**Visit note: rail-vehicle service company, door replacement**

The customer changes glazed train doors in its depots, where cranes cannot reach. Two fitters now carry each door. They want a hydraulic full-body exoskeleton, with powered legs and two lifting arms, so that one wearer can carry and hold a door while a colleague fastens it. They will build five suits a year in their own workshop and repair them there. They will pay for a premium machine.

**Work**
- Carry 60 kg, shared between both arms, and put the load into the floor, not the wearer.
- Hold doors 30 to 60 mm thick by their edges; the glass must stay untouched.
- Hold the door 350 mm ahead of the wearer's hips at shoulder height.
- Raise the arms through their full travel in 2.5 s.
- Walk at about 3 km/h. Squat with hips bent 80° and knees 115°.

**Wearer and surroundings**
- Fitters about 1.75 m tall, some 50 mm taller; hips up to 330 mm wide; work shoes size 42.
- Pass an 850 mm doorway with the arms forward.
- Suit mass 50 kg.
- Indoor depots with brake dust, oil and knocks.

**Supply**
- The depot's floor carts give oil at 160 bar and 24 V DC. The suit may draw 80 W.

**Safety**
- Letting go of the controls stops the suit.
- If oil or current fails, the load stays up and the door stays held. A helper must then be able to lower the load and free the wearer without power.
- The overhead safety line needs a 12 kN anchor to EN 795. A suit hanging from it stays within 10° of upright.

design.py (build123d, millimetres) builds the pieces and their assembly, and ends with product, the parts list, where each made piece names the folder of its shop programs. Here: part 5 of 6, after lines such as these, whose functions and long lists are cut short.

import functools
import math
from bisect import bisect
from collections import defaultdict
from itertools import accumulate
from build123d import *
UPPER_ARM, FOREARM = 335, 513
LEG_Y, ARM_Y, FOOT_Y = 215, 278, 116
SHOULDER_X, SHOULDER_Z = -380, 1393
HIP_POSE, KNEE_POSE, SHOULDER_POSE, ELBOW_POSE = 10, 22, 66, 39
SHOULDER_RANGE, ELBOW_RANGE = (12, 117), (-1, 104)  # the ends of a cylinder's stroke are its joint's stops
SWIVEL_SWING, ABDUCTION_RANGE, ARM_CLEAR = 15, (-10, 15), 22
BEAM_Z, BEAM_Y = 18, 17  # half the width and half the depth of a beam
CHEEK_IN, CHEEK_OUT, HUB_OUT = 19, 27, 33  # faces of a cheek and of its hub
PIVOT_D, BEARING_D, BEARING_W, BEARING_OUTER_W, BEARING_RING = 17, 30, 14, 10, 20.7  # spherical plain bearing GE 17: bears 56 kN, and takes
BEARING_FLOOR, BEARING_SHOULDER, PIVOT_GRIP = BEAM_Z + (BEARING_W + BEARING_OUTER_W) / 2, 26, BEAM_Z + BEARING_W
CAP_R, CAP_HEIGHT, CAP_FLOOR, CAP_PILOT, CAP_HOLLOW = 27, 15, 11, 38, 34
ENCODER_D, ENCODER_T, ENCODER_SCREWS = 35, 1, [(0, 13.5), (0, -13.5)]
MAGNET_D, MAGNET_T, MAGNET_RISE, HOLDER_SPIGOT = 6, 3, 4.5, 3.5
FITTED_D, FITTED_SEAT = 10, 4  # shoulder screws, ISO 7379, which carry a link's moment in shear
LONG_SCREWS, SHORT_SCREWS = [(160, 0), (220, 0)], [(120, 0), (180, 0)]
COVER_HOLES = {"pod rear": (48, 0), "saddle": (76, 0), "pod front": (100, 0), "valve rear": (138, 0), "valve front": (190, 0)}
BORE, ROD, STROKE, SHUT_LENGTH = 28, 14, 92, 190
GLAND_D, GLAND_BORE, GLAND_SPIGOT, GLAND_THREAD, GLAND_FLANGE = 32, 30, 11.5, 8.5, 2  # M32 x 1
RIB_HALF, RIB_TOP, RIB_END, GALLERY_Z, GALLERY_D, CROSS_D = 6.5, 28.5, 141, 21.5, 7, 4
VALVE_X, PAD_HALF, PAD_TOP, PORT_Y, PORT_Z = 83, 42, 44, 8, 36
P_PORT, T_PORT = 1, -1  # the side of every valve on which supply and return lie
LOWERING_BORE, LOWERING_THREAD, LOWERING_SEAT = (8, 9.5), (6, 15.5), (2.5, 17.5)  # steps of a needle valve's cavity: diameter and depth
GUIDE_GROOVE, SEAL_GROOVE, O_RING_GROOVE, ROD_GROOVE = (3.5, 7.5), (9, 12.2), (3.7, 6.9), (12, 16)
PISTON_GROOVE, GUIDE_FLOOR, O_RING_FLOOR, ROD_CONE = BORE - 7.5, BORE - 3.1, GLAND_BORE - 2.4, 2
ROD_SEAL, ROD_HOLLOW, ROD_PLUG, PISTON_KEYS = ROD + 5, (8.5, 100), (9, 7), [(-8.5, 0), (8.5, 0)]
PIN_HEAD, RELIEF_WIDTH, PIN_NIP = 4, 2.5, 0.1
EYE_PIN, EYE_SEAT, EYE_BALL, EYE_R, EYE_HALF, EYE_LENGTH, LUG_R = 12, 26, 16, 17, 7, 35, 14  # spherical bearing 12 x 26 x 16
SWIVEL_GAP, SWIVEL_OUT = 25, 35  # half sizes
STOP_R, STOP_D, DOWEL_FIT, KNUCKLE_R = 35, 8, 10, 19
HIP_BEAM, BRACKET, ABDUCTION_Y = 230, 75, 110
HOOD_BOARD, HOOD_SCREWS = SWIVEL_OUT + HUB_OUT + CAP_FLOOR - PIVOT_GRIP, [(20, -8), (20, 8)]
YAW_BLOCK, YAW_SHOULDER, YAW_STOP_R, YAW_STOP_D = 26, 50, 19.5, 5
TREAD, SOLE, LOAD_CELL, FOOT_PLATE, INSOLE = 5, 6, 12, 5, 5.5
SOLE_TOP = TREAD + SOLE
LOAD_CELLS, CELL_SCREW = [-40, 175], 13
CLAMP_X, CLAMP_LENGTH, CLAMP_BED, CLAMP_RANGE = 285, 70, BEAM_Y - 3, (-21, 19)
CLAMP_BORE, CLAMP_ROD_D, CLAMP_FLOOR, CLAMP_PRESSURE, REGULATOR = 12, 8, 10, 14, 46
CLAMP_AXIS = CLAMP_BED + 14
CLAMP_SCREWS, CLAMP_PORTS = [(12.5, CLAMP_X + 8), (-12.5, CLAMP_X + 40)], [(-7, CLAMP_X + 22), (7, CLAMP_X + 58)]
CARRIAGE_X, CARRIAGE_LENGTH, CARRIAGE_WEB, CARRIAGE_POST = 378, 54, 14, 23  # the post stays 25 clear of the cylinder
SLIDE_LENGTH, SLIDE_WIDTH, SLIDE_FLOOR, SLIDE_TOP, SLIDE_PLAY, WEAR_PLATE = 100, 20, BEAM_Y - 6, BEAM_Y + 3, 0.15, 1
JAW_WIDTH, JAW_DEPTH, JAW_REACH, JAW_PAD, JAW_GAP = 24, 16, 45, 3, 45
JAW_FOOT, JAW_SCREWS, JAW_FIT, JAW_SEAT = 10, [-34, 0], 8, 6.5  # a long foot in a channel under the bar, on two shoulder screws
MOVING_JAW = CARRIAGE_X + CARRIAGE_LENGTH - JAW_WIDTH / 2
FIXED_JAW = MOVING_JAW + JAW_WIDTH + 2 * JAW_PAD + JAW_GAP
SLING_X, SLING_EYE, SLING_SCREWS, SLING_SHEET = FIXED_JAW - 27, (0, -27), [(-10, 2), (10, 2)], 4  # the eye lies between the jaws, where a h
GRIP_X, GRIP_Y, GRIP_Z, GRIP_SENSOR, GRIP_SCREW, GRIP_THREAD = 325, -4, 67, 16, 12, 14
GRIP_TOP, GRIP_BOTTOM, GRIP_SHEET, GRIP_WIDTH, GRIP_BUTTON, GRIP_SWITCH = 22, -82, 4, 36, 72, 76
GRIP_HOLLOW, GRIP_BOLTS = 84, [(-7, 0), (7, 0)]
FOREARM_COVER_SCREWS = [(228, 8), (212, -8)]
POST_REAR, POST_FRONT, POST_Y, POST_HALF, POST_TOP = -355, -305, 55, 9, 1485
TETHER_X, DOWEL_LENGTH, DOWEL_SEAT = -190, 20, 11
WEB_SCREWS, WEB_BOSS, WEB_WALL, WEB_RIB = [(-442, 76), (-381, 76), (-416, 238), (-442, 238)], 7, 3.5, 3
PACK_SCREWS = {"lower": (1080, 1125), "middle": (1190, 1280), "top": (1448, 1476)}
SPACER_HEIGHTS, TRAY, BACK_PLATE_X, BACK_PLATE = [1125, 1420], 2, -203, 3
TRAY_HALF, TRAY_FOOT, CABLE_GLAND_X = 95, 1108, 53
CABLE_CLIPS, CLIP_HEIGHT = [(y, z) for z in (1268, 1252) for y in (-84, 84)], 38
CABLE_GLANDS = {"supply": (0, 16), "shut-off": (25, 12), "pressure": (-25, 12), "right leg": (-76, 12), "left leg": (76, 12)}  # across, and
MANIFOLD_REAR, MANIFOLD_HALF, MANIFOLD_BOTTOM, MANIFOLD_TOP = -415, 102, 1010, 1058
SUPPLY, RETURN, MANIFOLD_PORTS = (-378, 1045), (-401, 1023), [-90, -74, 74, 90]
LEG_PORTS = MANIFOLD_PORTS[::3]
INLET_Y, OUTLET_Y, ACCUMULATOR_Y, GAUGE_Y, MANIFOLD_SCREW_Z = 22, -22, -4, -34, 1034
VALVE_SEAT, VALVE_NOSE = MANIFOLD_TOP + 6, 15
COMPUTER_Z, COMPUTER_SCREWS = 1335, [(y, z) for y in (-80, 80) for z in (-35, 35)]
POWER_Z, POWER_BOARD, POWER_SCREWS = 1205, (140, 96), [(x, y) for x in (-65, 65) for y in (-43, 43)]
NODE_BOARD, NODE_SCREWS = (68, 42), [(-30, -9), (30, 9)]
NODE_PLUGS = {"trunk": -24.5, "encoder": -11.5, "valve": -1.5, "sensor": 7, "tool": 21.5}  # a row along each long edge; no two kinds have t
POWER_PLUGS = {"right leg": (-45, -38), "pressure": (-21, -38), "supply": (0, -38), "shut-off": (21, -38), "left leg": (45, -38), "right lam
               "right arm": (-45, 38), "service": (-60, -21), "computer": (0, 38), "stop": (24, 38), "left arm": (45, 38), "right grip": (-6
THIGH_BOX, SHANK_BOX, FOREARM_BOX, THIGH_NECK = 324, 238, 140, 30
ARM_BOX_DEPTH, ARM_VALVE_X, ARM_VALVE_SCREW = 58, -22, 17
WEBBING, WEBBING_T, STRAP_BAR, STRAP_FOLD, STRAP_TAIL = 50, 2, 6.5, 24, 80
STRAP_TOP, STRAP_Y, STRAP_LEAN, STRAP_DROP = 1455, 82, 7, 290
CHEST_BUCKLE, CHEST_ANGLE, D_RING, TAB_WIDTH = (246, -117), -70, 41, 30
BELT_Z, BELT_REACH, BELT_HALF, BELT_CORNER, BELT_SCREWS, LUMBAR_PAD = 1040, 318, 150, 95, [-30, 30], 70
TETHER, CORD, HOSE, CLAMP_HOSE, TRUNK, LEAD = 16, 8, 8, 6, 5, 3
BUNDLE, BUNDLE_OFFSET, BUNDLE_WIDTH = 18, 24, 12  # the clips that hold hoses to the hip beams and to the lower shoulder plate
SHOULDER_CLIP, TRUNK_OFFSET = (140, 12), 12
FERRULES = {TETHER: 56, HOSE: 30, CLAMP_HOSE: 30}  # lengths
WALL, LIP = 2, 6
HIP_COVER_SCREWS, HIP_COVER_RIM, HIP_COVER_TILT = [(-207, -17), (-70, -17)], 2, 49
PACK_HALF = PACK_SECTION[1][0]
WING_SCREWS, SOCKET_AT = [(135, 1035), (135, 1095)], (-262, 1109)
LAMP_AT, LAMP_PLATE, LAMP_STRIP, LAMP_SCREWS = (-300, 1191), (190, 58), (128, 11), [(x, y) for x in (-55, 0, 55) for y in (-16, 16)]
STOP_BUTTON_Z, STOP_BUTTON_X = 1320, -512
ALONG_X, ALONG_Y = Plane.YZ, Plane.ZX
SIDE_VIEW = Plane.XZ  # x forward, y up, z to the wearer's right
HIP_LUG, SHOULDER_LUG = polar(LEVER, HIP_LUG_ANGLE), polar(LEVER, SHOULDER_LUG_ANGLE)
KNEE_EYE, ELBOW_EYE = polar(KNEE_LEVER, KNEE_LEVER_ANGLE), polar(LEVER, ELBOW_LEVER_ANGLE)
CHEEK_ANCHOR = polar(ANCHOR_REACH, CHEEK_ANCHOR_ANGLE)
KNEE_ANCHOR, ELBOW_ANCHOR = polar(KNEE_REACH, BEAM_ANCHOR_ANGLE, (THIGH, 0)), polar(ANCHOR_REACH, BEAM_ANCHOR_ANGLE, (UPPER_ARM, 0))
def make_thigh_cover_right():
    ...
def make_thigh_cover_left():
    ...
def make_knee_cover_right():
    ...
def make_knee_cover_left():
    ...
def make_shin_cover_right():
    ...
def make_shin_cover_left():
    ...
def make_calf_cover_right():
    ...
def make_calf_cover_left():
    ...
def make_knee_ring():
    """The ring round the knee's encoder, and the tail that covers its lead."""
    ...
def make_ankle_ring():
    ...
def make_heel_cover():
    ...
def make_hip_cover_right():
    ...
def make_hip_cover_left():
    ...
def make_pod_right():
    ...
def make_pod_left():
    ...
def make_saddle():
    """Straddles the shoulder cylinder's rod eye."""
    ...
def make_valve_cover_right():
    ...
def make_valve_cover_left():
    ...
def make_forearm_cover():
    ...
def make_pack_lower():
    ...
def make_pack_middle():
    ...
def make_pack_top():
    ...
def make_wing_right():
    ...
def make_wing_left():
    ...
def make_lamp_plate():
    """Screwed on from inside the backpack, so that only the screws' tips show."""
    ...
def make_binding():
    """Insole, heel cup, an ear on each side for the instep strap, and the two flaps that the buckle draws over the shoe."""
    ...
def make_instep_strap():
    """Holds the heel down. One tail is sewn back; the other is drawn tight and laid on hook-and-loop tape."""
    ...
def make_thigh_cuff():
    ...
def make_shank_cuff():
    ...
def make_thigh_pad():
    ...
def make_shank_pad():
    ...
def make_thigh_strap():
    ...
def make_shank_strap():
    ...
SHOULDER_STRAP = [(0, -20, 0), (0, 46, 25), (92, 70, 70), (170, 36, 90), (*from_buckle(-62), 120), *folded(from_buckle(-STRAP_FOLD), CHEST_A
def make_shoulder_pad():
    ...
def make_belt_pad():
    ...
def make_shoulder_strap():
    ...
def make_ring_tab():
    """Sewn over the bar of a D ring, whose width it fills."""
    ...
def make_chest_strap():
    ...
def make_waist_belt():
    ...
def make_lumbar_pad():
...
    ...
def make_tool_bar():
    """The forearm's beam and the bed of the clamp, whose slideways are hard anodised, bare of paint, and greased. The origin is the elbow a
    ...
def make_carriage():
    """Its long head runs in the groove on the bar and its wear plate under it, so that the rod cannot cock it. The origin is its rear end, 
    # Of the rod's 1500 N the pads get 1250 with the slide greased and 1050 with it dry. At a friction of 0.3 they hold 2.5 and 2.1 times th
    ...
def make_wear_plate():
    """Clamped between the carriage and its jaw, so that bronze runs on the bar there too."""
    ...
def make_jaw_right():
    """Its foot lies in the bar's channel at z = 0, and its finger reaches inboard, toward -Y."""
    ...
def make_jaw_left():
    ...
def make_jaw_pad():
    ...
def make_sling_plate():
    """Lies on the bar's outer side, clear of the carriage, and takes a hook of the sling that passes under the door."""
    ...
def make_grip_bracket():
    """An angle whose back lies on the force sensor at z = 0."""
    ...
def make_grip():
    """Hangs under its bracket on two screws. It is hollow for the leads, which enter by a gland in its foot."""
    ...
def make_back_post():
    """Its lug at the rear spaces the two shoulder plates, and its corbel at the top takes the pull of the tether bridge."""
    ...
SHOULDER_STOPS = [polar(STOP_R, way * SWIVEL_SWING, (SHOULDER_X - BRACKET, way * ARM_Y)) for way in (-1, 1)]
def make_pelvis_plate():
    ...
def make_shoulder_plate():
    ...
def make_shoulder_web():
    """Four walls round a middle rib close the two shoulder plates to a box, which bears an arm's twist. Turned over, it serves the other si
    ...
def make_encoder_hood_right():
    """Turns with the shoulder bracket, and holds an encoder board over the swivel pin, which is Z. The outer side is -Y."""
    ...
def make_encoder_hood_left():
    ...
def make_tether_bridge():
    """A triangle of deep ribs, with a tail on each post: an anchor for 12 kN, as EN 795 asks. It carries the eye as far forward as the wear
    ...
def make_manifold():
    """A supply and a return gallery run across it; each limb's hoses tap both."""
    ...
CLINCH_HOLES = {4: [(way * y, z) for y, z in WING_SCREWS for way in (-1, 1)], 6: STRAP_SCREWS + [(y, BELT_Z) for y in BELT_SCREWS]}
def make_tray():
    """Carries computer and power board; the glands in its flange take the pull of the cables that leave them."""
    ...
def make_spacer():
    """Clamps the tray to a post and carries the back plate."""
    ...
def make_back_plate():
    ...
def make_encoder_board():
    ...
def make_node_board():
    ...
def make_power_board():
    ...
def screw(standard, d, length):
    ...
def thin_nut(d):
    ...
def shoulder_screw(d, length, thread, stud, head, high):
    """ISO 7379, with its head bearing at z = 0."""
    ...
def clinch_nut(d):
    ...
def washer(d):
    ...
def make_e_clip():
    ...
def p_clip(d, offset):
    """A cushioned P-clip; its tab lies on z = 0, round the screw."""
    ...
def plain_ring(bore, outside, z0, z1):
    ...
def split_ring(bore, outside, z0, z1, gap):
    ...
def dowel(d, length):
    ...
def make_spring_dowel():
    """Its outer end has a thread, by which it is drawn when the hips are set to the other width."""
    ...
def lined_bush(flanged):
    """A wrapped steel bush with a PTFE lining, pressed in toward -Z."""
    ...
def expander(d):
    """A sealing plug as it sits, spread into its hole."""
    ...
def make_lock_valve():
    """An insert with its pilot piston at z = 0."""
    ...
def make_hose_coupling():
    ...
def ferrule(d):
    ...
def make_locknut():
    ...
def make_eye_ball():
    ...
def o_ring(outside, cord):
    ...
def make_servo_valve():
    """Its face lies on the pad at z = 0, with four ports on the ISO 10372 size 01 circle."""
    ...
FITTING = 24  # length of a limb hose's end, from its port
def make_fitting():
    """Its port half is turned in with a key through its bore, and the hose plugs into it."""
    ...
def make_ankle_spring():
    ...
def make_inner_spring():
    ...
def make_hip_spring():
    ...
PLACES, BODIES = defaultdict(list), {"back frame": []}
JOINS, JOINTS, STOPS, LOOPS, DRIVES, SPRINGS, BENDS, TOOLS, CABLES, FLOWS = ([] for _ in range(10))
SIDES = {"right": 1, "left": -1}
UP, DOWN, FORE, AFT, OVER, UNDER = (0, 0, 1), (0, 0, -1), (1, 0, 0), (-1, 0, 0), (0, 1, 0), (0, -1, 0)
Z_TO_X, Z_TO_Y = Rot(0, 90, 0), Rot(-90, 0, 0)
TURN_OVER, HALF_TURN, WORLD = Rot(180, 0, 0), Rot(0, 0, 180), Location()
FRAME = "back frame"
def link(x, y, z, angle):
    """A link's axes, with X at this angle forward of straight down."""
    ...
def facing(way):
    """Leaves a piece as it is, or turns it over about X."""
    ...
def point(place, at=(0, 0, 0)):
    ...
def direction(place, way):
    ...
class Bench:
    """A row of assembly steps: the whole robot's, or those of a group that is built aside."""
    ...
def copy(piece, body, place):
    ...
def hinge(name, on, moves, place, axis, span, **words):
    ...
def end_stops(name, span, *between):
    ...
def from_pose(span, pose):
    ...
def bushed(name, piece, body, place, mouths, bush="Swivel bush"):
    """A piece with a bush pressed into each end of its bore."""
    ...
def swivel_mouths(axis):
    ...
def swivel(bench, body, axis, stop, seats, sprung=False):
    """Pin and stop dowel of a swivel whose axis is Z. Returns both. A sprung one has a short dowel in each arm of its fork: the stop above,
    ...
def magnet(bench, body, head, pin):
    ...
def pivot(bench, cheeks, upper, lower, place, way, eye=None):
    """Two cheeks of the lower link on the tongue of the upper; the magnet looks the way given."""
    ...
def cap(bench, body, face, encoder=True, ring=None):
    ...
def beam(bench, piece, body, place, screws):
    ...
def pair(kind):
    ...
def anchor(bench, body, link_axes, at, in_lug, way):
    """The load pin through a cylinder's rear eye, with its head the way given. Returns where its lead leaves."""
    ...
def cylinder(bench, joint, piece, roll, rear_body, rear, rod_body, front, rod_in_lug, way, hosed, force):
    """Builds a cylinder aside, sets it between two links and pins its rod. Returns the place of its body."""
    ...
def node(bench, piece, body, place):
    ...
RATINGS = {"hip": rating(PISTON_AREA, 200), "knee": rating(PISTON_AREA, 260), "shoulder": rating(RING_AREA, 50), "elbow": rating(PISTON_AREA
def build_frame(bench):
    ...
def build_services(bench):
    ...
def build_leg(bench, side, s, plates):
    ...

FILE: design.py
def build_arm(bench, side, s, yokes):
    bracket, upper, fore, slide = (f"{side} {name}" for name in ("shoulder bracket", "upper arm", "forearm", "jaw"))
    at_bracket = link(SHOULDER_X, -s * ARM_Y, SHOULDER_Z, 90)
    at_upper = at_bracket * Rot(0, 0, SHOULDER_POSE - 90)
    at_fore = at_upper * Pos(UPPER_ARM, 0, 0) * Rot(0, 0, ELBOW_POSE)

    clip = Pos(WEB_SCREWS[0][0] - WEB_BOSS, -s * SHOULDER_CLIP[0], SHOULDER_Z + SHOULDER_CLIP[1]) * ALONG_X.location * TURN_OVER
    bench.fit("Hose clip", FRAME, clip, travel=30)
    bench.screws("M4x10", FRAME, clip, [(0, 0)], 2, 30)
    upright = Pos(SHOULDER_X - BRACKET, -s * ARM_Y, SHOULDER_Z)
    group, block = bushed("bracket", "Shoulder bracket", bracket, at_bracket, swivel_mouths(upright))
    bench.take(group, WORLD, FORE, 80)
    axle, pin = swivel(bench, FRAME, upright, Pos(*SHOULDER_STOPS[s < 0], SHOULDER_Z), yokes)
    magnet(bench, FRAME, upright * Pos(0, 0, SWIVEL_OUT + PIN_HEAD), axle)
    group, board = Bench("swivel encoder"), upright * Pos(0, 0, HOOD_BOARD) * HALF_TURN
    group.fit(f"Encoder hood {side}", bracket, upright)
    group.fit("Encoder board", bracket, board, way=DOWN, travel=10)
    group.screws("2.2x6.5", bracket, board * TURN_OVER, ENCODER_SCREWS, travel=10)
    bench.take(group, WORLD, UP, 6, then=(0, -s * 50, 0))
    bench.fit("Screw M4x20", bracket, *[upright * Pos(x, -s * (BEAM_Z + 12), z) * Z_TO_Y * facing(-s) for x, z in HOOD_SCREWS], travel=25)
    hinge(f"{side} shoulder abduction", FRAME, bracket, upright, (0, 0, -s), (0, 2 * SWIVEL_SWING))
    end_stops(f"{side} shoulder abduction", (0, 2 * SWIVEL_SWING), pin, block)
    pivot(bench, pair("Long cheek"), bracket, upper, at_upper, s, CHEEK_ANCHOR)
    beam(bench, "Arm beam", upper, at_upper, LONG_SCREWS)
    # The wearer swings the arm out to pass the hip. Until the swivel's encoder shows that he has, the controller stops it 100 mm above the hip cover.
    hinge(f"{side} shoulder", bracket, upper, at_upper, UP, from_pose(SHOULDER_RANGE, SHOULDER_POSE), after={f"{side} shoulder abduction": ARM_CLEAR})
    pivot(bench, pair("Forearm cheek"), upper, fore, at_fore, -s, ELBOW_EYE)
    bar = beam(bench, "Tool bar", fore, at_fore, SHORT_SCREWS)
    hinge(f"{side} elbow", upper, fore, at_fore, UP, from_pose(ELBOW_RANGE, ELBOW_POSE))
    shoulder_ram = cylinder(bench, f"{side} shoulder", "Arm cylinder", facing(s), upper, at_upper * Pos(*CHEEK_ANCHOR), bracket, at_bracket * Pos(*SHOULDER_LUG), True, UNDER, (1, -1), RATINGS["shoulder"])
    gauges = [anchor(bench, upper, at_upper, CHEEK_ANCHOR, False, -s)]
    elbow_ram = cylinder(bench, f"{side} elbow", "Arm cylinder", facing(s), upper, at_upper * Pos(*ELBOW_ANCHOR), fore, at_fore * Pos(*ELBOW_EYE), False, UNDER, (1,), RATINGS["elbow"])
    gauges.append(anchor(bench, upper, at_upper, ELBOW_ANCHOR, True, s))
    cap(bench, upper, at_upper * facing(s))
    cap(bench, fore, at_fore * facing(-s))
    cap(bench, fore, at_fore * facing(s), encoder=False)

    # Clamp
    group = Bench("clamp")
    group.fit("Carriage", slide, at_fore * Pos(CARRIAGE_X, 0, 0))
    parts = [copy("Clamp cylinder", fore, at_fore), copy("Clamp rod", slide, at_fore * Pos(CARRIAGE_X + CARRIAGE_POST, CLAMP_AXIS, 0) * Z_TO_X)]
    group.unit(parts, at_fore, AFT, 20)
    bench.take(group, at_fore, OVER, 40)
    bench.screws("M4x35", fore, at_fore * ALONG_Y.location, CLAMP_SCREWS, CLAMP_AXIS + 14)
    bench.fit("Wear plate", slide, at_fore * Pos(MOVING_JAW, JAW_FOOT - BEAM_Y - SLIDE_PLAY, 0) * Z_TO_Y, way=DOWN, travel=15)
    for body, x, drop, gap in ((slide, MOVING_JAW, SLIDE_PLAY, 1), (fore, FIXED_JAW, 0, -1)):
        place = at_fore * Pos(x, JAW_FOOT - BEAM_Y - drop, 0) * Z_TO_Y * TURN_OVER
        jaw = bench.fit(f"Jaw {side}", body, place, travel=15)
        bench.fit("Jaw screw", body, *[place * Pos(along, 0, JAW_FOOT) for along in JAW_SCREWS], travel=45)
        face = Pos(gap * (JAW_WIDTH + JAW_PAD) / 2 - JAW_PAD / 2, -s * (BEAM_Z + JAW_REACH - JAW_WIDTH / 2) / 2, JAW_FOOT + 0.5)
        bench.fit("Jaw pad", body, place * face * ALONG_X.location, way=(0, 0, gap), travel=10, on=jaw, join="glue")
    JOINTS.append({"name": f"{side} clamp", "type": "slide", "on": fore, "moves": slide, "at": point(at_fore, (CARRIAGE_X, 0, 0)), "axis": direction(at_fore, FORE), "range": list(CLAMP_RANGE)})
    DRIVES.append({"joint": f"{side} clamp", "by": parts, **RATINGS["clamp"]})
    TOOLS.append({"on": bar, "at": point(at_fore, ((MOVING_JAW + FIXED_JAW) / 2, -BEAM_Y - JAW_DEPTH / 2, -s * 35)), "payload_kg": 30})

    # Plate for the sling, which is loose and hangs only round a door
    hanger = at_fore * Pos(SLING_X, 0, 0) * Rot(0, 90 - 90 * s, 0) * Pos(0, 0, BEAM_Z)
    bench.fit("Sling plate", fore, hanger, travel=10)
    bench.screws("M6x12", fore, hanger, SLING_SCREWS, SLING_SHEET, 20)

    # Hand grip
    inward = at_fore * Pos(GRIP_X, 0, 0) * Rot(0, 90 + 90 * s, 0)
    bench.fit("Grip sensor", fore, inward * Pos(0, GRIP_Y, BEAM_Z), travel=10)
    bench.screws("M5x45", fore, inward * Pos(0, GRIP_Y, 0) * TURN_OVER, [(way * GRIP_SCREW, 0) for way in (-1, 1)], BEAM_Z, 50)
    angle = inward * Pos(0, 0, BEAM_Z + GRIP_SENSOR)
    bench.fit("Grip bracket", fore, angle, travel=10)
    bench.screws("M5x12", fore, angle, [(0, GRIP_Y + way * GRIP_SCREW) for way in (-1, 1)], GRIP_SHEET, 20)
    handle = angle * Pos(0, GRIP_BOTTOM, GRIP_Z) * Z_TO_Y * Rot(0, 0, 90 + 90 * s)
    group = Bench("grip")
    group.fit("Grip", fore, handle)
    group.fit("Enabling button", fore, handle * Pos(0, 0, GRIP_BUTTON) * Z_TO_X, travel=20)
    group.fit("Clamp switch", fore, handle * Pos(0, 0, GRIP_SWITCH) * Z_TO_X * TURN_OVER, travel=20)
    bench.take(group, angle, UP, 40)
    bench.fit("Grip gland", fore, handle * TURN_OVER, travel=20)
    bench.screws("M6x16", fore, handle, GRIP_BOLTS, GRIP_TOP - GRIP_BOTTOM + GRIP_SHEET, 20)

    # Board, valve and covers
    box = at_fore * Pos(FOREARM_BOX, -BEAM_Y, 0) * Z_TO_Y * TURN_OVER
    arm_node = node(bench, "Forearm box", fore, box)
    bench.fit("Clamp valve", fore, valve := box * Pos(ARM_VALVE_X, 0, ARM_BOX_DEPTH), travel=10)
    bench.screws("2.9x9.5", fore, valve, [(way * ARM_VALVE_SCREW / 2, way * ARM_VALVE_SCREW) for way in (-1, 1)], 3, 15)
    bench.fit("Clamp regulator", fore, valve * Pos(-44, 6.5, 11) * Z_TO_X * TURN_OVER, travel=12)
    bench.fit("Forearm cover", fore, at_fore, way=OVER, travel=115)
    bench.fit("Saddle", upper, at_upper, path=[(-30, 100, 0)])
    for way in (1, -1):
        bench.fit("Screw M4x12", fore, *[at_fore * Pos(*at) * facing(way) * Pos(0, 0, BEAM_Z + 4) for at in FOREARM_COVER_SCREWS], travel=35)
        bench.screws("M4x12", upper, at_upper * facing(way), [COVER_HOLES["saddle"]], CHEEK_OUT + 4, 30)
    for kind, holes in (("Valve cover", "valve"), ("Pod", "pod")):
        bench.fit(f"{kind} {side}", upper, at_upper, way=(0, 0, s), travel=55)
        bench.screws("M4x12", upper, at_upper * facing(s), [COVER_HOLES[f"{holes} {end}"] for end in ("rear", "front")], CHEEK_OUT + 4, 75)
    lay_arm(bench, side, s, {"shoulder bracket": at_bracket, "upper arm": at_upper, "forearm": at_fore}, shoulder_ram, elbow_ram, arm_node, valve, handle, gauges, board)


def build_pack(bench, plate):
    lower, middle = Bench("lower tier"), Bench("middle tier")
    lower.fit("Pack lower", FRAME, WORLD)
    lower.fit("Service socket", FRAME, socket := SIDE_VIEW.location * Pos(*SOCKET_AT, PACK_HALF), travel=20)
    lower.fit("Socket nut", FRAME, socket * TURN_OVER * Pos(0, 0, WALL), travel=20)
    shell = middle.fit("Pack middle", FRAME, WORLD)
    for s in SIDES.values():
        face = SIDE_VIEW.location * Pos(*LAMP_AT) * facing(s) * Pos(0, 0, PACK_HALF)
        middle.fit("Lamp plate", FRAME, face, travel=10)
        middle.screws("M3x6", FRAME, face * TURN_OVER, LAMP_SCREWS, WALL, 15)
        middle.fit("Light strip", FRAME, face, travel=10, on=shell, join="glue")
    middle.fit("Stop button", FRAME, Pos(STOP_BUTTON_X - 4, 0, STOP_BUTTON_Z) * Z_TO_X * TURN_OVER, travel=45)
    middle.fit("Button nut", FRAME, Pos(STOP_BUTTON_X, 0, STOP_BUTTON_Z) * Z_TO_X, travel=45)
    bench.take(lower, WORLD, AFT, 220)
    bench.take(middle, WORLD, AFT, 350)
    bench.fit("Pack top", FRAME, WORLD, travel=230)
    bench.fit("Screw M4x12", FRAME, *[Pos(POST_REAR - 4, y, z) * Z_TO_X * TURN_OVER for heights in PACK_SCREWS.values() for z in heights for y in (-POST_Y, POST_Y)], travel=180)
    front = Pos(BACK_PLATE_X + BACK_PLATE, 0, 0)
    face = front * ALONG_X.location
    for side, s in SIDES.items():
        bench.fit(f"Wing {side}", FRAME, WORLD, way=FORE, travel=60)
        bench.screws("M4x10", FRAME, face, [(-s * y, z) for y, z in WING_SCREWS], 4, 15)
    bench.fit("Back pad", FRAME, face, travel=10, on=plate, join="glue")
    for s in SIDES.values():
        loop = front * Pos(0, -s * STRAP_Y, STRAP_TOP) * Rot(-s * STRAP_LEAN, 0, 0) * SIDE_VIEW.location
        strap = webbing(bench, ("Shoulder strap", "Chest strap"), loop, Pos(*CHEST_BUCKLE) * Rot(0, 0, CHEST_ANGLE) * Z_TO_Y)[0]
        (x, y, _), (u, v, _) = SHOULDER_STRAP[3:5]
        bar = loop * Pos(x, y) * Rot(0, 0, math.degrees(math.atan2(v - y, u - x))) * Pos(D_RING, 0)
        bench.fit("D ring", FRAME, bar * Rot(-90, 0, 0), travel=10)
        bench.fit("Ring tab", FRAME, bar, way=OVER, travel=10, on=strap, join="sew")
        bench.fit("Shoulder pad", FRAME, loop * Pos(0, 0, s * 8), way=(-0.6, -0.8, 0), travel=10, on=strap, join="glue")  # set outward, clear of the neck
    (belt,) = webbing(bench, ("Waist belt",), front * Pos(0, 0, BELT_Z), Pos(BELT_REACH, 0, 0) * ALONG_X.location)
    bench.fit("Strap washer", FRAME, *[face * Pos(*at, WEBBING_T) for at in CLINCH_HOLES[6]], travel=10)
    bench.screws("M6x12", FRAME, face, CLINCH_HOLES[6], WEBBING_T + 1.5, 15)
    for z in (-WEBBING / 2, 0):
        bench.fit("Lumbar pad", FRAME, front * Pos(0, 0, BELT_Z + z), way=FORE, on=belt, join="glue")
    bench.fit("Belt pad", FRAME, *[front * Pos(0, 0, BELT_Z) * facing(s) for s in SIDES.values()], way=UNDER, travel=20, on=belt, join="glue")


def threaded(bench, piece, body, place, through, join):
    bench.steps.append({"put": [name := copy(piece, body, place)], "in_place": "threaded"})
    JOINS.append([name, through, join])
    return name


def webbing(bench, straps, place, at_buckle):
    group = Bench("harness")
    buckle = group.fit("Buckle", FRAME, place * at_buckle)
    names = [threaded(group, piece, FRAME, place, buckle, "clamp") for piece in straps]
    bench.take(group, WORLD, FORE, 60)
    return names


def build_robot():
    bench = Bench("robot")
    plates, yokes = build_frame(bench)
    back_plate = build_services(bench)
    for side, s in SIDES.items():
        build_leg(bench, side, s, plates)
    for side, s in SIDES.items():
        build_arm(bench, side, s, yokes)
    build_pack(bench, back_plate)
    lay_pack(bench)
    return bench.steps


def copies(piece, part):
    return [place * part for place in PLACES[piece]]


# ================================================================ Hoses and cables
# Between its plugs, glands and clips each line has slack for the whole range of its joints, with the links set long and the hips wide.
def guide(body, axes, s):
    """Points that a body carries: along, forward or up, and outward."""
    return lambda *points: [[body, point(axes, (x, y, s * z))] for x, y, z in points]


def outlet(body, place, at=(0, 0, 0), way=UP):
    """Where a line leaves a part, and which way."""
    return [[body, point(place, at), direction(place, way)]]


def lay(d, *stretches):
    """A hose or cable in fair curves from one outlet to another. Returns its points."""
    points = [list(entry) for stretch in stretches for entry in stretch]
    points[-1][2] = [-v for v in points[-1][2]]
    for before, here, after in zip(points, points[1:], points[2:]):
        a, b = Vector(here[1]) - Vector(before[1]), Vector(after[1]) - Vector(here[1])
        if len(here) < 3:
            here.append([round(v, 4) for v in (a * (b.length / a.length) + b * (a.length / b.length)).normalized()])
    CABLES.append({"d": d, "finish": "black rubber", "through": points})
    return points


def ram_port(joint, place, end, y):
    return outlet(f"{joint} barrel", place, (VALVE_X + end * (PAD_HALF + FITTING), y * PORT_Y, PORT_Z), (end, 0, 0))


def valve_coil(joint, place, end):
    return outlet(f"{joint} barrel", place, (VALVE_X + end * 15, 5 * P_PORT, PAD_TOP + 17), (end, 0, 0))


def encoder_plug(body, face):
    return outlet(body, face, (14, 0, HUB_OUT + CAP_FLOOR - 1.5), FORE)


def node_plugs(body, board, s):
    """The sockets of a node board: by name, in the outer (1) or the inner (-1) row."""
    outer = -s * round(direction(board, OVER)[1])
    return lambda name, row, aside=0: outlet(body, board, (NODE_PLUGS[name] + aside, row * outer * NODE_BOARD[1] / 2, 3.8), (0, row * outer, 0))


def power_plug(name):
    return outlet(FRAME, Pos(POST_FRONT, 0, POWER_Z) * ALONG_X.location, (*POWER_PLUGS[name], 17))


def through_gland(name):
    return [entry for z in (TRAY + 20, TRAY - 8) for entry in outlet(FRAME, Pos(POST_FRONT + CABLE_GLAND_X, CABLE_GLANDS[name][0], TRAY_FOOT + z), way=DOWN)]


def through_clip(s, row=0):
    return [entry for y in (4.5, -4.5) for entry in outlet(FRAME, Pos(POST_FRONT + TRAY + CLIP_HEIGHT, *CABLE_CLIPS[2 * row + (s < 0)]), (0, s * y, 0), (0, -s, 0))]


def through_ferrule(bench, d, body, axes, at, way):
    """Puts a ferrule on a hose, and returns the hose's way through it."""
    place = axes * Plane(at, z_dir=way).location
    bench.fit({TETHER: "Tether ferrule", HOSE: "Hose ferrule", CLAMP_HOSE: "Clamp ferrule"}[d], body, place, way=UP if d == CLAMP_HOSE else DOWN, travel=20)
    return [entry for end in (-1, 1) for entry in outlet(body, place, (0, 0, end * FERRULES[d] / 2))]


def leg_port(gallery, y):
    return outlet(FRAME, Pos(POST_REAR + FITTING, y, gallery[1]), way=FORE)


def arm_port(gallery, y):
    return outlet(FRAME, Pos(gallery[0], y, MANIFOLD_TOP + FITTING))


def lay_leg(side, s, at, hip_ram, knee_ram, thigh_node, shank_node, socket, gauges):
    """The hoses arch over the front of the hip, clear of the wearer, and run on to the knee on the thigh's outer side. The trunk passes behind the hip's hub and behind the knee, and draws on a loop in the cover as each joint moves."""
    frame = guide(FRAME, SIDE_VIEW.location, s)
    hip, thigh, shank, foot = (guide(f"{side} {name}", at[name], s) for name in ("hip", "thigh", "shank", "foot"))
    upper, lower = node_plugs(f"{side} thigh", thigh_node, s), node_plugs(f"{side} shank", shank_node, s)
    far = -s * LEG_PORTS[1]
    x, y = HIP_COVER_SCREWS[1]
    clipped = [entry for way in (-1, 1) for entry in outlet(f"{side} hip", at["hip"], (x + way * BUNDLE_WIDTH / 2, y + TRUNK_OFFSET, -s * (BEAM_Z + 3 + TRUNK / 2)), FORE)]
    cells = [at["foot"] * Pos(x, SOLE_TOP + LOAD_CELL / 2, s * (FOOT_Y - LEG_Y)) for x in LOAD_CELLS]
    arch = {s: hip((-150, 40, -6), (-70, 42, -3), (-10, 70, -3), (38, 96, -3)), -s: hip((-148, 38, -17), (-70, 33, -7), (-8, 63, -14), (36, 86, -15))}
    lay(HOSE, leg_port(SUPPLY, far), frame((-295, 1042, 104), (-251, 1019, 145), (-212, 996, 178)), arch[P_PORT], ram_port(f"{side} hip", hip_ram, 1, P_PORT))
    lay(HOSE, leg_port(RETURN, far), frame((-295, 1021, 104), (-255, 1004, 143), (-215, 983, 178)), arch[T_PORT], ram_port(f"{side} hip", hip_ram, 1, T_PORT))
    lay(HOSE, ram_port(f"{side} hip", hip_ram, -1, s), thigh((282, 65, 25), (292, 36, 36), (231, -13, 32), (193, -10, 32), (153, -33, 33), (169, -84, 20)), ram_port(f"{side} knee", knee_ram, -1, s))
    lay(HOSE, ram_port(f"{side} hip", hip_ram, -1, -s), thigh((263, 53, 19), (273, 9, 24), (216, -22, 27), (203, -21, 30), (154, -35, 16), (167, -81, -10)), ram_port(f"{side} knee", knee_ram, -1, -s))
    lay(TRUNK, power_plug(f"{side} leg"), frame((-262, 1160, 59)), through_gland(f"{side} leg"), frame((-250, 1060, 86), (-242, 994, 99), (-215, 972, 165)), hip((-135, 6, -34)), clipped, hip((-39, -20, -27)), thigh((62, -27, -31), (105, -23, -33), (113, 21, -34), (147, 72, -35), (178, 28, -36), (202, -10, -36), (243, 14, -42), (274, 35, -48)), upper("trunk", -1))
    lay(TRUNK, upper("trunk", 1), thigh((311, 19, 46), (308, -17, 39), (320, -63, 37), (375, -72, 37), (425, -80, 37)), shank((60, -62, 37), (130, -44, 38), (203, -32, 48)), lower("trunk", 1))
    lay(LEAD, encoder_plug(f"{side} thigh", at["thigh"] * facing(s)), thigh((29, 0, 42), (66, 8, 35), (113, 25, 34), (159, 70, 36), (215, 57, 38), (270, 59, 33), (309, 49, 39)), upper("encoder", 1))
    lay(LEAD, valve_coil(f"{side} hip", hip_ram, -1), thigh((202, 100, -2), (236, 76, -8), (269, 79, -20), (300, 86, -26), (322, 66, -35), (324, 49, -34)), upper("valve", -1))
    lay(LEAD, valve_coil(f"{side} knee", knee_ram, 1), thigh((335, -92, 1), (388, -46, 32), (343, 0, 21), (354, 23, 30), (339, 41, 38)), upper("valve", 1))
    lay(LEAD, gauges[0], thigh((262, 46, -33), (284, 68, -32), (310, 62, -40), (327, 46, -41)), upper("sensor", -1))
    lay(LEAD, gauges[1], thigh((250, -42, 27), (292, -22, 26), (332, -8, 26), (338, 18, 30), (335, 31, 33)), upper("sensor", 1))
    lay(LEAD, encoder_plug(f"{side} shank", at["shank"] * facing(s)), shank((33, 0, 43), (48, 0, 47), (80, 1, 59), (112, 13, 60), (160, -6, 56), (194, -21, 50), (227, -19, 41)), lower("encoder", 1))
    lay(LEAD, encoder_plug(f"{side} ankle fork", at["fork"] * facing(s) * HALF_TURN), guide(f"{side} ankle fork", at["fork"], s)((-28, 0, 43)), shank((373, -10, 31), (340, -4, 29), (308, -25, 28), (297, -52, 8), (277, -61, -17), (251, -53, -35)), lower("encoder", -1))
    lay(LEAD, outlet(f"{side} foot", cells[0], (0, 0, 21 * s), (0, 0, s)), foot((-38, 17, -52), (-37, 32, -40), (-38, 70, -39)), shank((395, -35, -34), (342, -27, -20), (292, -48, -32), (272, -44, -37)), lower("sensor", -1))
    lay(LEAD, outlet(f"{side} foot", cells[1], (0, 0, -21 * s), (0, 0, -s)), foot((155, 15, -138), (80, 14, -122), (0, 15, -84), (-28, 16, -54), (-32, 30, -37), (-34, 71, -37)), shank((393, -34, -28), (351, -59, -17), (304, -63, 15), (274, -39, 36)), lower("sensor", 1))
    lay(LEAD, outlet(f"{side} shank", socket, (0, 0, -14), DOWN), shank((292, -86, -4), (259, -73, -23), (234, -53, -36)), lower("trunk", -1))


def lay_arm(bench, side, s, at, shoulder_ram, elbow_ram, node, valve, handle, gauges, board):
    frame = guide(FRAME, SIDE_VIEW.location, s)
    bracket, upper, fore = (guide(f"{side} {name}", at[name], s) for name in ("shoulder bracket", "upper arm", "forearm"))
    body, shoulder, elbow = f"{side} forearm", f"{side} shoulder", f"{side} elbow"
    plug, (near, far) = node_plugs(body, node, s), (-s * y for y in MANIFOLD_PORTS[2:])
    nipple = lambda end, z, more=0: outlet(body, at["forearm"], (FOREARM_BOX + ARM_VALVE_X + (44 + more) * end, -BEAM_Y - ARM_BOX_DEPTH - 11, 6.5 * z), (end, 0, 0))
    x, (y, z) = WEB_SCREWS[0][0] - WEB_BOSS - 2.5 - BUNDLE / 2, SHOULDER_CLIP
    clipped = lambda up: [entry for way in (-1, 1) for entry in outlet(FRAME, Pos(x, -s * (y + way * BUNDLE_WIDTH / 2), SHOULDER_Z + z - BUNDLE_OFFSET + up), way=(0, -s, 0))]
    clamp = lambda z, x: outlet(body, at["forearm"], (x - 20, CLAMP_AXIS + 26, z), AFT)
    into_pod = lambda x, y, z, way: through_ferrule(bench, HOSE, f"{side} upper arm", at["upper arm"], (x, y, s * z), (*way, s))
    arch = {s: into_pod(-37, 96, 9, (4, -5)) + upper((-9, 47, 29), (30, 28, 22)), -s: into_pod(-35, 112, 14, (4, -5)) + upper((-6, 80, 23), (28, 65, 29))}
    lay(HOSE, arm_port(SUPPLY, near), frame((-366, 1200, 74), (-350, 1340, 74), (-348, 1460, 78), (-362, 1548, 82), (-408, 1600, 128), (-447, 1614, 185), (-432, 1589, 243)), arch[P_PORT], ram_port(shoulder, shoulder_ram, 1, P_PORT))
    lay(HOSE, arm_port(RETURN, near), frame((-382, 1200, 74), (-360, 1340, 74), (-358, 1460, 72), (-370, 1552, 72), (-414, 1612, 120), (-458, 1626, 182), (-439, 1598, 256)), arch[T_PORT], ram_port(shoulder, shoulder_ram, 1, T_PORT))
    lay(HOSE, ram_port(shoulder, shoulder_ram, -1, s), upper((233, 27, 39), (284, 2, 33), (284, -30, 35)), ram_port(elbow, elbow_ram, 1, s))
    lay(HOSE, ram_port(shoulder, shoulder_ram, -1, -s), upper((256, 40, 51), (296, -17, 38)), ram_port(elbow, elbow_ram, 1, -s))
    lay(HOSE, arm_port(SUPPLY, far), frame((-402, 1180, 92), (-450, 1280, 86), (-464, 1351, 89)), clipped(4.1), frame((-473, 1377, 177), (-514, 1344, 197), (-536, 1334, 218), (-539, 1354, 262)), bracket((-120, -3, 10), (-95, 1, 41)), upper((-29, -74, 56), (36, -99, 54), (112, -103, 49), (200, -104, 37)), nipple(-1, P_PORT, REGULATOR))
    lay(HOSE, arm_port(RETURN, far), frame((-420, 1180, 90), (-461, 1280, 95), (-464, 1340, 94)), clipped(-4.1), frame((-469, 1370, 175), (-483, 1344, 216)), bracket((-119, -17, -6), (-107, -11, 35)), upper((-30, -84, 52), (34, -111, 42), (112, -116, 40), (200, -118, 32)), through_ferrule(bench, HOSE, body, valve, (-66, 6.5 * T_PORT, 11), FORE), nipple(-1, T_PORT))
    lay(CLAMP_HOSE, nipple(1, s), through_ferrule(bench, CLAMP_HOSE, body, valve, (64, 6.5 * s, 11), FORE), fore((236, -82, 32), (251, -30, 52), (247, 20, 45), (256, 51, 15)), clamp(*CLAMP_PORTS[0]))
    lay(CLAMP_HOSE, nipple(1, -s), through_ferrule(bench, CLAMP_HOSE, body, valve, (64, -6.5 * s, 11), FORE), fore((249, -77, 31), (259, -30, 49), (265, 18, 47), (278, 65, 16)), clamp(*CLAMP_PORTS[1]))
    lay(TRUNK, power_plug(f"{side} arm"), frame((-270, 1251, 51)), through_clip(s), frame((-279, 1295, 132), (-360, 1335, 120), (-442, 1343, 72), (-469, 1384, 78), (-460, 1402, 125), (-460, 1401, 201)), bracket((-106, 13, -12), (-95, 21, 28)), upper((-60, -2, 37), (-39, 3, 46), (-24, 4, 70), (-3, 3, 89), (40, 0, 90), (110, -3, 86), (189, -8, 88), (275, -16, 70)), fore((24, -36, 55), (100, -31, 48)), plug("trunk", 1))
    lay(TRUNK, power_plug(f"{side} grip"), frame((-271, 1235, 60), (-266, 1246, 66)), through_clip(s, 1), frame((-282, 1282, 134), (-362, 1327, 120), (-443, 1338, 66), (-475, 1385, 74), (-467, 1400, 125), (-468, 1400, 200)), bracket((-111, 16, -12), (-100, 28, 28)), upper((-72, -6, 36), (-42, -7, 45), (-26, -4, 70), (-4, -3, 90), (40, -6, 91), (110, -9, 87), (189, -14, 88), (275, -24, 70)), fore((20, -62, 48), (58, -66, 0), (95, -56, -46), (200, -78, -58), (298, -134, -96)), outlet(body, handle, (2, 0, -20)), outlet(body, handle, (2, 0, 48)), outlet(body, handle, (3.5, 0, GRIP_BUTTON - 6), DOWN))
    lay(LEAD, outlet(f"{side} shoulder bracket", board, (14, 0, -1.5), FORE), bracket((-112, 38, -12)), frame((-478, 1412, 215), (-465, 1411, 160), (-460, 1410, 70), (-436, 1402, 26), (-370, 1385, 20)), outlet(FRAME, Pos(POST_FRONT + TRAY, -s * 20, COMPUTER_Z + 25), way=AFT))
    lay(LEAD, gauges[0], upper((280, 34, -36), (290, -10, -40), (296, -52, -42)), fore((34, -63, -44), (131, -39, -42)), plug("sensor", -1))
    lay(LEAD, gauges[1], upper((138, -12, 30), (192, -23, 34), (251, -20, 27), (283, -41, 45)), fore((38, -62, 43), (133, -43, 44)), plug("sensor", 1))
    lay(LEAD, encoder_plug(f"{side} upper arm", at["upper arm"] * facing(s)), upper((27, 0, 43), (46, -22, 46), (53, -61, 46), (84, -63, 44), (110, -24, 38), (190, -15, 39), (250, -14, 42), (298, -32, 43)), fore((40, -42, 38), (115, -36, 39)), plug("encoder", 1))
    lay(LEAD, valve_coil(shoulder, shoulder_ram, -1), upper((206, 34, 58), (214, 10, 62), (208, -18, 63), (227, -31, 60), (254, -14, 56), (296, -42, 47)), fore((36, -58, 40), (125, -38, 40)), plug("valve", 1))
    lay(LEAD, valve_coil(elbow, elbow_ram, 1), upper((232, -55, 53), (265, -77, 35), (286, -112, -8)), fore((35, -84, -30), (128, -37, -45)), plug("valve", -1))
    lay(LEAD, encoder_plug(body, at["forearm"] * facing(-s)), fore((32, -1, -42), (54, -24, -44), (81, -51, -35), (117, -33, -41)), plug("encoder", -1))
    lay(LEAD, outlet(body, at["forearm"], (GRIP_X - 19, GRIP_Y, -s * (BEAM_Z + GRIP_SENSOR / 2)), AFT), fore((268, -14, -27), (224, -24, -31), (196, -25, -31), (180, -25, -35)), plug("tool", -1, 3))
    lay(LEAD, outlet(body, handle, (-4.5, 0, GRIP_SWITCH - 6), DOWN), outlet(body, handle, (-2.8, 0, 50), DOWN), outlet(body, handle, (-2.8, 0, -20), DOWN), fore((304, -124, -97), (215, -72, -54), (170, -38, -44)), plug("tool", -1, -3))
    lay(LEAD, outlet(body, valve, (13, 0, 45), FORE), fore((150, -114, 16), (162, -83, 33), (164, -41, 40)), plug("tool", 1))
    lay(LEAD, outlet(FRAME, SIDE_VIEW.location * Pos(*LAMP_AT) * facing(s), (0, 0, PACK_HALF), DOWN), frame((-296, 1192, 135), (-267, 1200, 85)), power_plug(f"{side} lamp"))


def lay_pack(bench):
    """The tether runs on over the floor to a pump and a 24 V supply, which stand apart and are left out."""
    frame = guide(FRAME, SIDE_VIEW.location, 1)
    floor = lambda d, x, y: outlet(FRAME, Pos(x, y, d / 2 + 1), way=AFT)
    supply, back = (Plane(at, z_dir=way).location for at, way in (((-452, 34, 576), (4, 2, -7)), ((-544, 10, 636), (2, 2, -7))))
    bench.fit("Hose coupling", FRAME, supply, back, travel=20)
    upper, lower = (lambda place, way=way: outlet(FRAME, place, (0, 0, 10 * way), (0, 0, way)) for way in (-1, 1))
    lay(TETHER, outlet(FRAME, Pos(SUPPLY[0], INLET_Y, MANIFOLD_BOTTOM - 90), way=DOWN), through_ferrule(bench, TETHER, FRAME, WORLD, (-439, INLET_Y, 835), (-4, 0, -3)), frame((-503, 785, -22), (-530, 728, -25), (-508, 660, -22)), upper(supply))
    lay(TETHER, lower(supply), frame((-404, 440, -150), (-340, 258, -300), (-250, 78, -516), (-135, 22, -698)), floor(TETHER, 150, 790))
    lay(TETHER, outlet(FRAME, Pos(RETURN[0], OUTLET_Y, MANIFOLD_BOTTOM - 90), way=DOWN), through_ferrule(bench, TETHER, FRAME, WORLD, (-467, OUTLET_Y, 835), (-3, 0, -2)), frame((-534, 790, 22), (-562, 728, 15)), upper(back))
    lay(TETHER, lower(back), frame((-467, 453, -130), (-373, 235, -290), (-245, 42, -500), (-99, 26, -600)), floor(TETHER, 150, 650))
    lay(CORD, power_plug("supply"), frame((-264, 1158, 0)), through_gland("supply"), frame((-242, 1055, -11), (-242, 1010, -34), (-274, 950, -40), (-303, 881, -28), (-440, 827, -36), (-494, 782, -36), (-518, 728, -39), (-498, 662, -37), (-441, 578, -54), (-392, 440, -166), (-331, 262, -316), (-251, 80, -537), (-140, 37, -719)), floor(CORD, 150, 808))
    lay(LEAD, power_plug("shut-off"), through_gland("shut-off"), frame((-276, 1084, -26), (-320, 1094, -23)), outlet(FRAME, Pos(SUPPLY[0] + 17, INLET_Y, VALVE_SEAT + 40), way=FORE))
    lay(LEAD, outlet(FRAME, Pos(SUPPLY[0] - 17, INLET_Y, VALVE_SEAT + 40), way=AFT), frame((-428, 1094, 6)), outlet(FRAME, Pos(MANIFOLD_REAR - 25, OUTLET_Y, SUPPLY[1] + 14)))
    lay(LEAD, power_plug("pressure"), through_gland("pressure"), frame((-276, 1084, 26), (-325, 1100, 28), (-362, 1118, 32)), outlet(FRAME, Pos(SUPPLY[0], GAUGE_Y, MANIFOLD_TOP + 42)))
    lay(LEAD, outlet(FRAME, Pos(POST_FRONT + 32, 0, COMPUTER_Z - 48), way=DOWN), frame((-274, 1251, 0)), power_plug("computer"))
    lay(LEAD, outlet(FRAME, Pos(STOP_BUTTON_X + 34, 0, STOP_BUTTON_Z), way=FORE), frame((-400, 1312, -8), (-333, 1297, -37), (-322, 1281, -79), (-301, 1258, -104), (-281, 1258, -82), (-261, 1271, -44)), power_plug("stop"))
    lay(LEAD, outlet(FRAME, SIDE_VIEW.location * Pos(*SOCKET_AT, PACK_HALF - 14), way=DOWN), frame((-264, 1122, 122), (-267, 1171, 74)), power_plug("service"))

if __name__ == "__main__":
    ORDER = build_robot()
    assembly = Compound(children=[
        *copies("Back post", make_back_post()),  # Back post
        *copies("Pelvis plate", make_pelvis_plate()),  # Pelvis plate
        *copies("Shoulder plate", make_shoulder_plate()),  # Shoulder plate
        *copies("Shoulder web", make_shoulder_web()),  # Shoulder web
        *copies("Tether bridge", make_tether_bridge()),  # Tether bridge
        *copies("Manifold", make_manifold()),  # Manifold
        *copies("Hip knuckle", make_hip_knuckle()),  # Hip knuckle
        *copies("Hip horn", make_hip_horn()),  # Hip horn
        *copies("Hip beam", make_hip_beam()),  # Hip beam
        *copies("Spring bar", make_spring_bar()),  # Spring bar
        *copies("Shoulder bracket", make_shoulder_bracket()),  # Shoulder bracket
        *copies("Jaw right", make_jaw_right()),  # Jaw right
        *copies("Jaw left", make_jaw_left()),  # Jaw left
        *copies("Thigh cuff", make_thigh_cuff()),  # Thigh cuff
        *copies("Shank cuff", make_shank_cuff()),  # Shank cuff
        *copies("Long cheek right", make_long_cheek_right()),  # Long cheek right
        *copies("Long cheek left", make_long_cheek_left()),  # Long cheek left
        *copies("Shank cheek right", make_shank_cheek_right()),  # Shank cheek right
        *copies("Shank cheek left", make_shank_cheek_left()),  # Shank cheek left
        *copies("Forearm cheek right", make_forearm_cheek_right()),  # Forearm cheek right
        *copies("Forearm cheek left", make_forearm_cheek_left()),  # Forearm cheek left
        *copies("Ankle cheek", make_ankle_cheek()),  # Ankle cheek
        *copies("Thigh beam", make_thigh_beam()),  # Thigh beam
        *copies("Shank beam", make_shank_beam()),  # Shank beam
        *copies("Arm beam", make_arm_beam()),  # Arm beam
        *copies("Ankle tongue", make_ankle_tongue()),  # Ankle tongue
        *copies("Roll block", make_roll_block()),  # Roll block
        *copies("Heel bracket", make_heel_bracket()),  # Heel bracket
        *copies("Tool bar", make_tool_bar()),  # Tool bar
        *copies("Leg cylinder", make_leg_cylinder()),  # Leg cylinder
        *copies("Arm cylinder", make_arm_cylinder()),  # Arm cylinder
        *copies("Hub cap", make_hub_cap()),  # Hub cap
        *copies("Inner cap", make_inner_cap()),  # Inner cap

        *copies("Magnet holder", make_magnet_holder()),  # Magnet holder
        *copies("Spacer", make_spacer()),  # Spacer
        *copies("Eye spacer", make_eye_spacer()),  # Eye spacer
        *copies("Encoder cap", make_encoder_cap()),  # Encoder cap
        *copies("Sole plate", make_sole_plate()),  # Sole plate
        *copies("Sole plate left", make_sole_plate_left()),  # Sole plate left
        *copies("Foot plate", make_foot_plate()),  # Foot plate
        *copies("Tray", make_tray()),  # Tray
        *copies("Back plate", make_back_plate()),  # Back plate
        *copies("Grip bracket", make_grip_bracket()),  # Grip bracket
        *copies("Sling plate", make_sling_plate()),  # Sling plate
        *copies("Piston rod", make_piston_rod()),  # Piston rod
        *copies("Rod eye", make_rod_eye()),  # Rod eye
        *copies("Cheek pin", make_cheek_pin()),  # Cheek pin
        *copies("Lug pin", make_lug_pin()),  # Lug pin
        *copies("Roll pin", make_roll_pin()),  # Roll pin
        *copies("Swivel pin", make_swivel_pin()),  # Swivel pin
        *copies("Pivot pin", make_pivot_pin()),  # Pivot pin
        *copies("Ankle spindle", make_ankle_spindle()),  # Ankle spindle
        *copies("Spring pin", make_spring_pin()),  # Spring pin
        *copies("Gland", make_gland()),  # Gland
        *copies("Roll bush", make_roll_bush()),  # Roll bush
        *copies("Carriage", make_carriage()),  # Carriage
        *copies("Wear plate", make_wear_plate()),  # Wear plate
        *copies("Ankle spring", make_ankle_spring()),  # Ankle spring
        *copies("Inner spring", make_inner_spring()),  # Inner spring
        *copies("Hip spring", make_hip_spring()),  # Hip spring
        *copies("Grip", make_grip()),  # Grip
        *copies("Lamp plate", make_lamp_plate()),  # Lamp plate
        *copies("Tread", make_tread()),  # Tread
        *copies("Jaw pad", make_jaw_pad()),  # Jaw pad
        *copies("Back pad", make_back_pad()),  # Back pad
        *copies("Shoulder pad", make_shoulder_pad()),  # Shoulder pad
        *copies("Belt pad", make_belt_pad()),  # Belt pad
        *copies("Lumbar pad", make_lumbar_pad()),  # Lumbar pad
        *copies("Hip pad", make_hip_pad()),  # Hip pad
        *copies("Thigh pad", make_thigh_pad()),  # Thigh pad
        *copies("Shank pad", make_shank_pad()),  # Shank pad
        *copies("Thigh strap", make_thigh_strap()),  # Thigh strap
        *copies("Shank strap", make_shank_strap()),  # Shank strap
        *copies("Ring tab", make_ring_tab()),  # Ring tab
        *copies("Instep strap", make_instep_strap()),  # Instep strap
        *copies("Shoulder strap", make_shoulder_strap()),  # Shoulder strap
        *copies("Chest strap", make_chest_strap()),  # Chest strap
        *copies("Waist belt", make_waist_belt()),  # Waist belt
        *copies("Pack lower", make_pack_lower()),  # Pack lower
        *copies("Pack middle", make_pack_middle()),  # Pack middle
        *copies("Pack top", make_pack_top()),  # Pack top
        *copies("Wing right", make_wing_right()),  # Wing right
        *copies("Wing left", make_wing_left()),  # Wing left
        *copies("Hip cover right", make_hip_cover_right()),  # Hip cover right
        *copies("Hip cover left", make_hip_cover_left()),  # Hip cover left
        *copies("Thigh cover right", make_thigh_cover_right()),  # Thigh cover right
        *copies("Thigh cover left", make_thigh_cover_left()),  # Thigh cover left
        *copies("Knee cover right", make_knee_cover_right()),  # Knee cover right
        *copies("Knee cover left", make_knee_cover_left()),  # Knee cover left
        *copies("Shin cover right", make_shin_cover_right()),  # Shin cover right
        *copies("Shin cover left", make_shin_cover_left()),  # Shin cover left
        *copies("Calf cover right", make_calf_cover_right()),  # Calf cover right
        *copies("Calf cover left", make_calf_cover_left()),  # Calf cover left
        *copies("Knee ring", make_knee_ring()),  # Knee ring
        *copies("Ankle ring", make_ankle_ring()),  # Ankle ring
        *copies("Heel cover", make_heel_cover()),  # Heel cover
        *copies("Pod right", make_pod_right()),  # Pod right
        *copies("Pod left", make_pod_left()),  # Pod left
        *copies("Saddle", make_saddle()),  # Saddle
        *copies("Valve cover right", make_valve_cover_right()),  # Valve cover right
        *copies("Valve cover left", make_valve_cover_left()),  # Valve cover left
        *copies("Forearm cover", make_forearm_cover()),  # Forearm cover
        *copies("Binding", make_binding()),  # Binding
        *copies("Node box", make_node_box()),  # Node box
        *copies("Encoder hood right", make_encoder_hood_right()),  # Encoder hood right
        *copies("Encoder hood left", make_encoder_hood_left()),  # Encoder hood left
        *copies("Forearm box", make_forearm_box()),  # Forearm box
        *copies("Encoder board", make_encoder_board()),  # Encoder board
        *copies("Node board", make_node_board()),  # Node board
        *copies("Power board", make_power_board()),  # Power board
        *copies("Screw M2.5x6", screw("ISO4762", 2.5, 6)),  # Screw M2.5x6
        *copies("Screw M3x6", screw("ISO4762", 3, 6)),  # Screw M3x6
        *copies("Screw M3x12", screw("ISO4762", 3, 12)),  # Screw M3x12
        *copies("Screw M3x25", screw("ISO4762", 3, 25)),  # Screw M3x25
        *copies("Screw M4x8", screw("ISO7380", 4, 8)),  # Screw M4x8
        *copies("Screw M4x10", screw("ISO4762", 4, 10)),  # Screw M4x10
        *copies("Screw M4x12", screw("ISO4762", 4, 12)),  # Screw M4x12
        *copies("Screw M4x20", screw("ISO4762", 4, 20)),  # Screw M4x20
        *copies("Screw M4x35", screw("ISO4762", 4, 35)),  # Screw M4x35
        *copies("Screw M5x12", screw("ISO7380", 5, 12)),  # Screw M5x12
        *copies("Screw M5x45", screw("ISO4762", 5, 45)),  # Screw M5x45
        *copies("Screw M6x12", screw("ISO7380", 6, 12)),  # Screw M6x12
        *copies("Screw M6x16", screw("ISO7380", 6, 16)),  # Screw M6x16
        *copies("Screw M6x20", screw("ISO4762", 6, 20)),  # Screw M6x20
        *copies("Screw M6x50", screw("ISO4762", 6, 50)),  # Screw M6x50
        *copies("Screw M6x70", screw("ISO4762", 6, 70)),  # Screw M6x70
        *copies("Screw M8x25", screw("ISO4762", 8, 25)),  # Screw M8x25
        *copies("Screw M8x45", screw("ISO4762", 8, 45)),  # Screw M8x45
        *copies("Screw 2.2x6.5", screw("TAPPING", 2.2, 6.5)),  # Screw 2.2x6.5
        *copies("Screw 2.9x9.5", screw("TAPPING", 2.9, 9.5)),  # Screw 2.9x9.5
        *copies("Screw 4.2x16", screw("TAPPING", 4.2, 16)),  # Screw 4.2x16
        *copies("Nut M10", thin_nut(10)),  # Nut M10
        *copies("Nut M12", thin_nut(12)),  # Nut M12
        *copies("Nut M16", thin_nut(16)),  # Nut M16
        *copies("Washer M10", washer(10)),  # Washer M10
        *copies("Washer M16", washer(16)),  # Washer M16
        *copies("E clip", make_e_clip()),  # E clip
        *copies("Clinch nut M4", clinch_nut(4)),  # Clinch nut M4
        *copies("Clinch nut M6", clinch_nut(6)),  # Clinch nut M6
        *copies("Link screw", shoulder_screw(FITTED_D, 12, 8, 13, 16, 7)),  # Link screw
        *copies("Jaw screw", shoulder_screw(JAW_FIT, 16, 6, 11, 13, 5.5)),  # Jaw screw
        *copies("Hose clip", p_clip(BUNDLE, BUNDLE_OFFSET)),  # Hose clip
        *copies("Trunk clip", p_clip(TRUNK + 1, TRUNK_OFFSET)),  # Trunk clip
        *copies("Frame dowel", dowel(DOWEL_FIT, DOWEL_LENGTH)),  # Frame dowel
        *copies("Stop dowel", dowel(STOP_D, 2 * SWIVEL_OUT)),  # Stop dowel
        *copies("Spring dowel", make_spring_dowel()),  # Spring dowel
        *copies("Ankle dowel", dowel(YAW_STOP_D, 18)),  # Ankle dowel
        *copies("Standoff", plain_ring(3, 4.2, 0, 8)),  # Standoff
        *copies("Magnet", plain_ring(0, MAGNET_D, 0, MAGNET_T)),  # Magnet
        *copies("Gland O-ring", o_ring(GLAND_BORE, 1.5)),  # Gland O-ring
        *copies("Lowering O-ring", o_ring(LOWERING_BORE[0], 1)),  # Lowering O-ring
        *copies("Strap washer", plain_ring(6.4, 25, 0, 1.5)),  # Strap washer
        *copies("Locknut", make_locknut()),  # Locknut
        *copies("Bearing outer ring", plain_ring(BEARING_RING + 0.1, BEARING_D, BEARING_FLOOR - BEARING_OUTER_W, BEARING_FLOOR)),  # Bearing outer ring
        *copies("Bearing inner ring", plain_ring(PIVOT_D, BEARING_RING, BEAM_Z, PIVOT_GRIP)),  # Bearing inner ring
        *copies("Eye ring", plain_ring(18.7, EYE_SEAT, -6, 6)),  # Eye ring
        *copies("Eye ball", make_eye_ball()),  # Eye ball
        *copies("Swivel bush", lined_bush(True)),  # Swivel bush
        *copies("Spindle bush", lined_bush(False)),  # Spindle bush
        *copies("Piston seal", plain_ring(PISTON_GROOVE, BORE + 1, SEAL_GROOVE[0] + 0.35, SEAL_GROOVE[1] - 0.35)),  # Piston seal
        *copies("Back-up ring", split_ring(O_RING_FLOOR, GLAND_BORE, O_RING_GROOVE[1] - 1, O_RING_GROOVE[1], 0.3)),  # Back-up ring
        *copies("Guide ring", split_ring(GUIDE_FLOOR, BORE - 0.04, GUIDE_GROOVE[0] + 0.1, GUIDE_GROOVE[1] - 0.1, 1.5)),  # Guide ring
        *copies("Rod seal", plain_ring(ROD - 0.8, ROD_SEAL, ROD_GROOVE[0] + 0.5, ROD_GROOVE[1] - 0.5)),  # Rod seal
        *copies("Wiper", plain_ring(ROD - 0.04, ROD_SEAL, 19, 22)),  # Wiper
        *copies("Gallery plug", expander(GALLERY_D)),  # Gallery plug
        *copies("Cross plug", expander(CROSS_D)),  # Cross plug
        *copies("Rod plug", expander(ROD_PLUG[0])),  # Rod plug
        *copies("Servo valve", make_servo_valve()),  # Servo valve
        *copies("Lock valve", make_lock_valve()),  # Lock valve
        *copies("Lowering screw", make_lowering_screw()),  # Lowering screw
        *copies("Hose end", make_fitting()),  # Hose end
        *copies("Hose coupling", make_hose_coupling()),  # Hose coupling
        *copies("Hose ferrule", ferrule(HOSE)),  # Hose ferrule
        *copies("Tether ferrule", ferrule(TETHER)),  # Tether ferrule
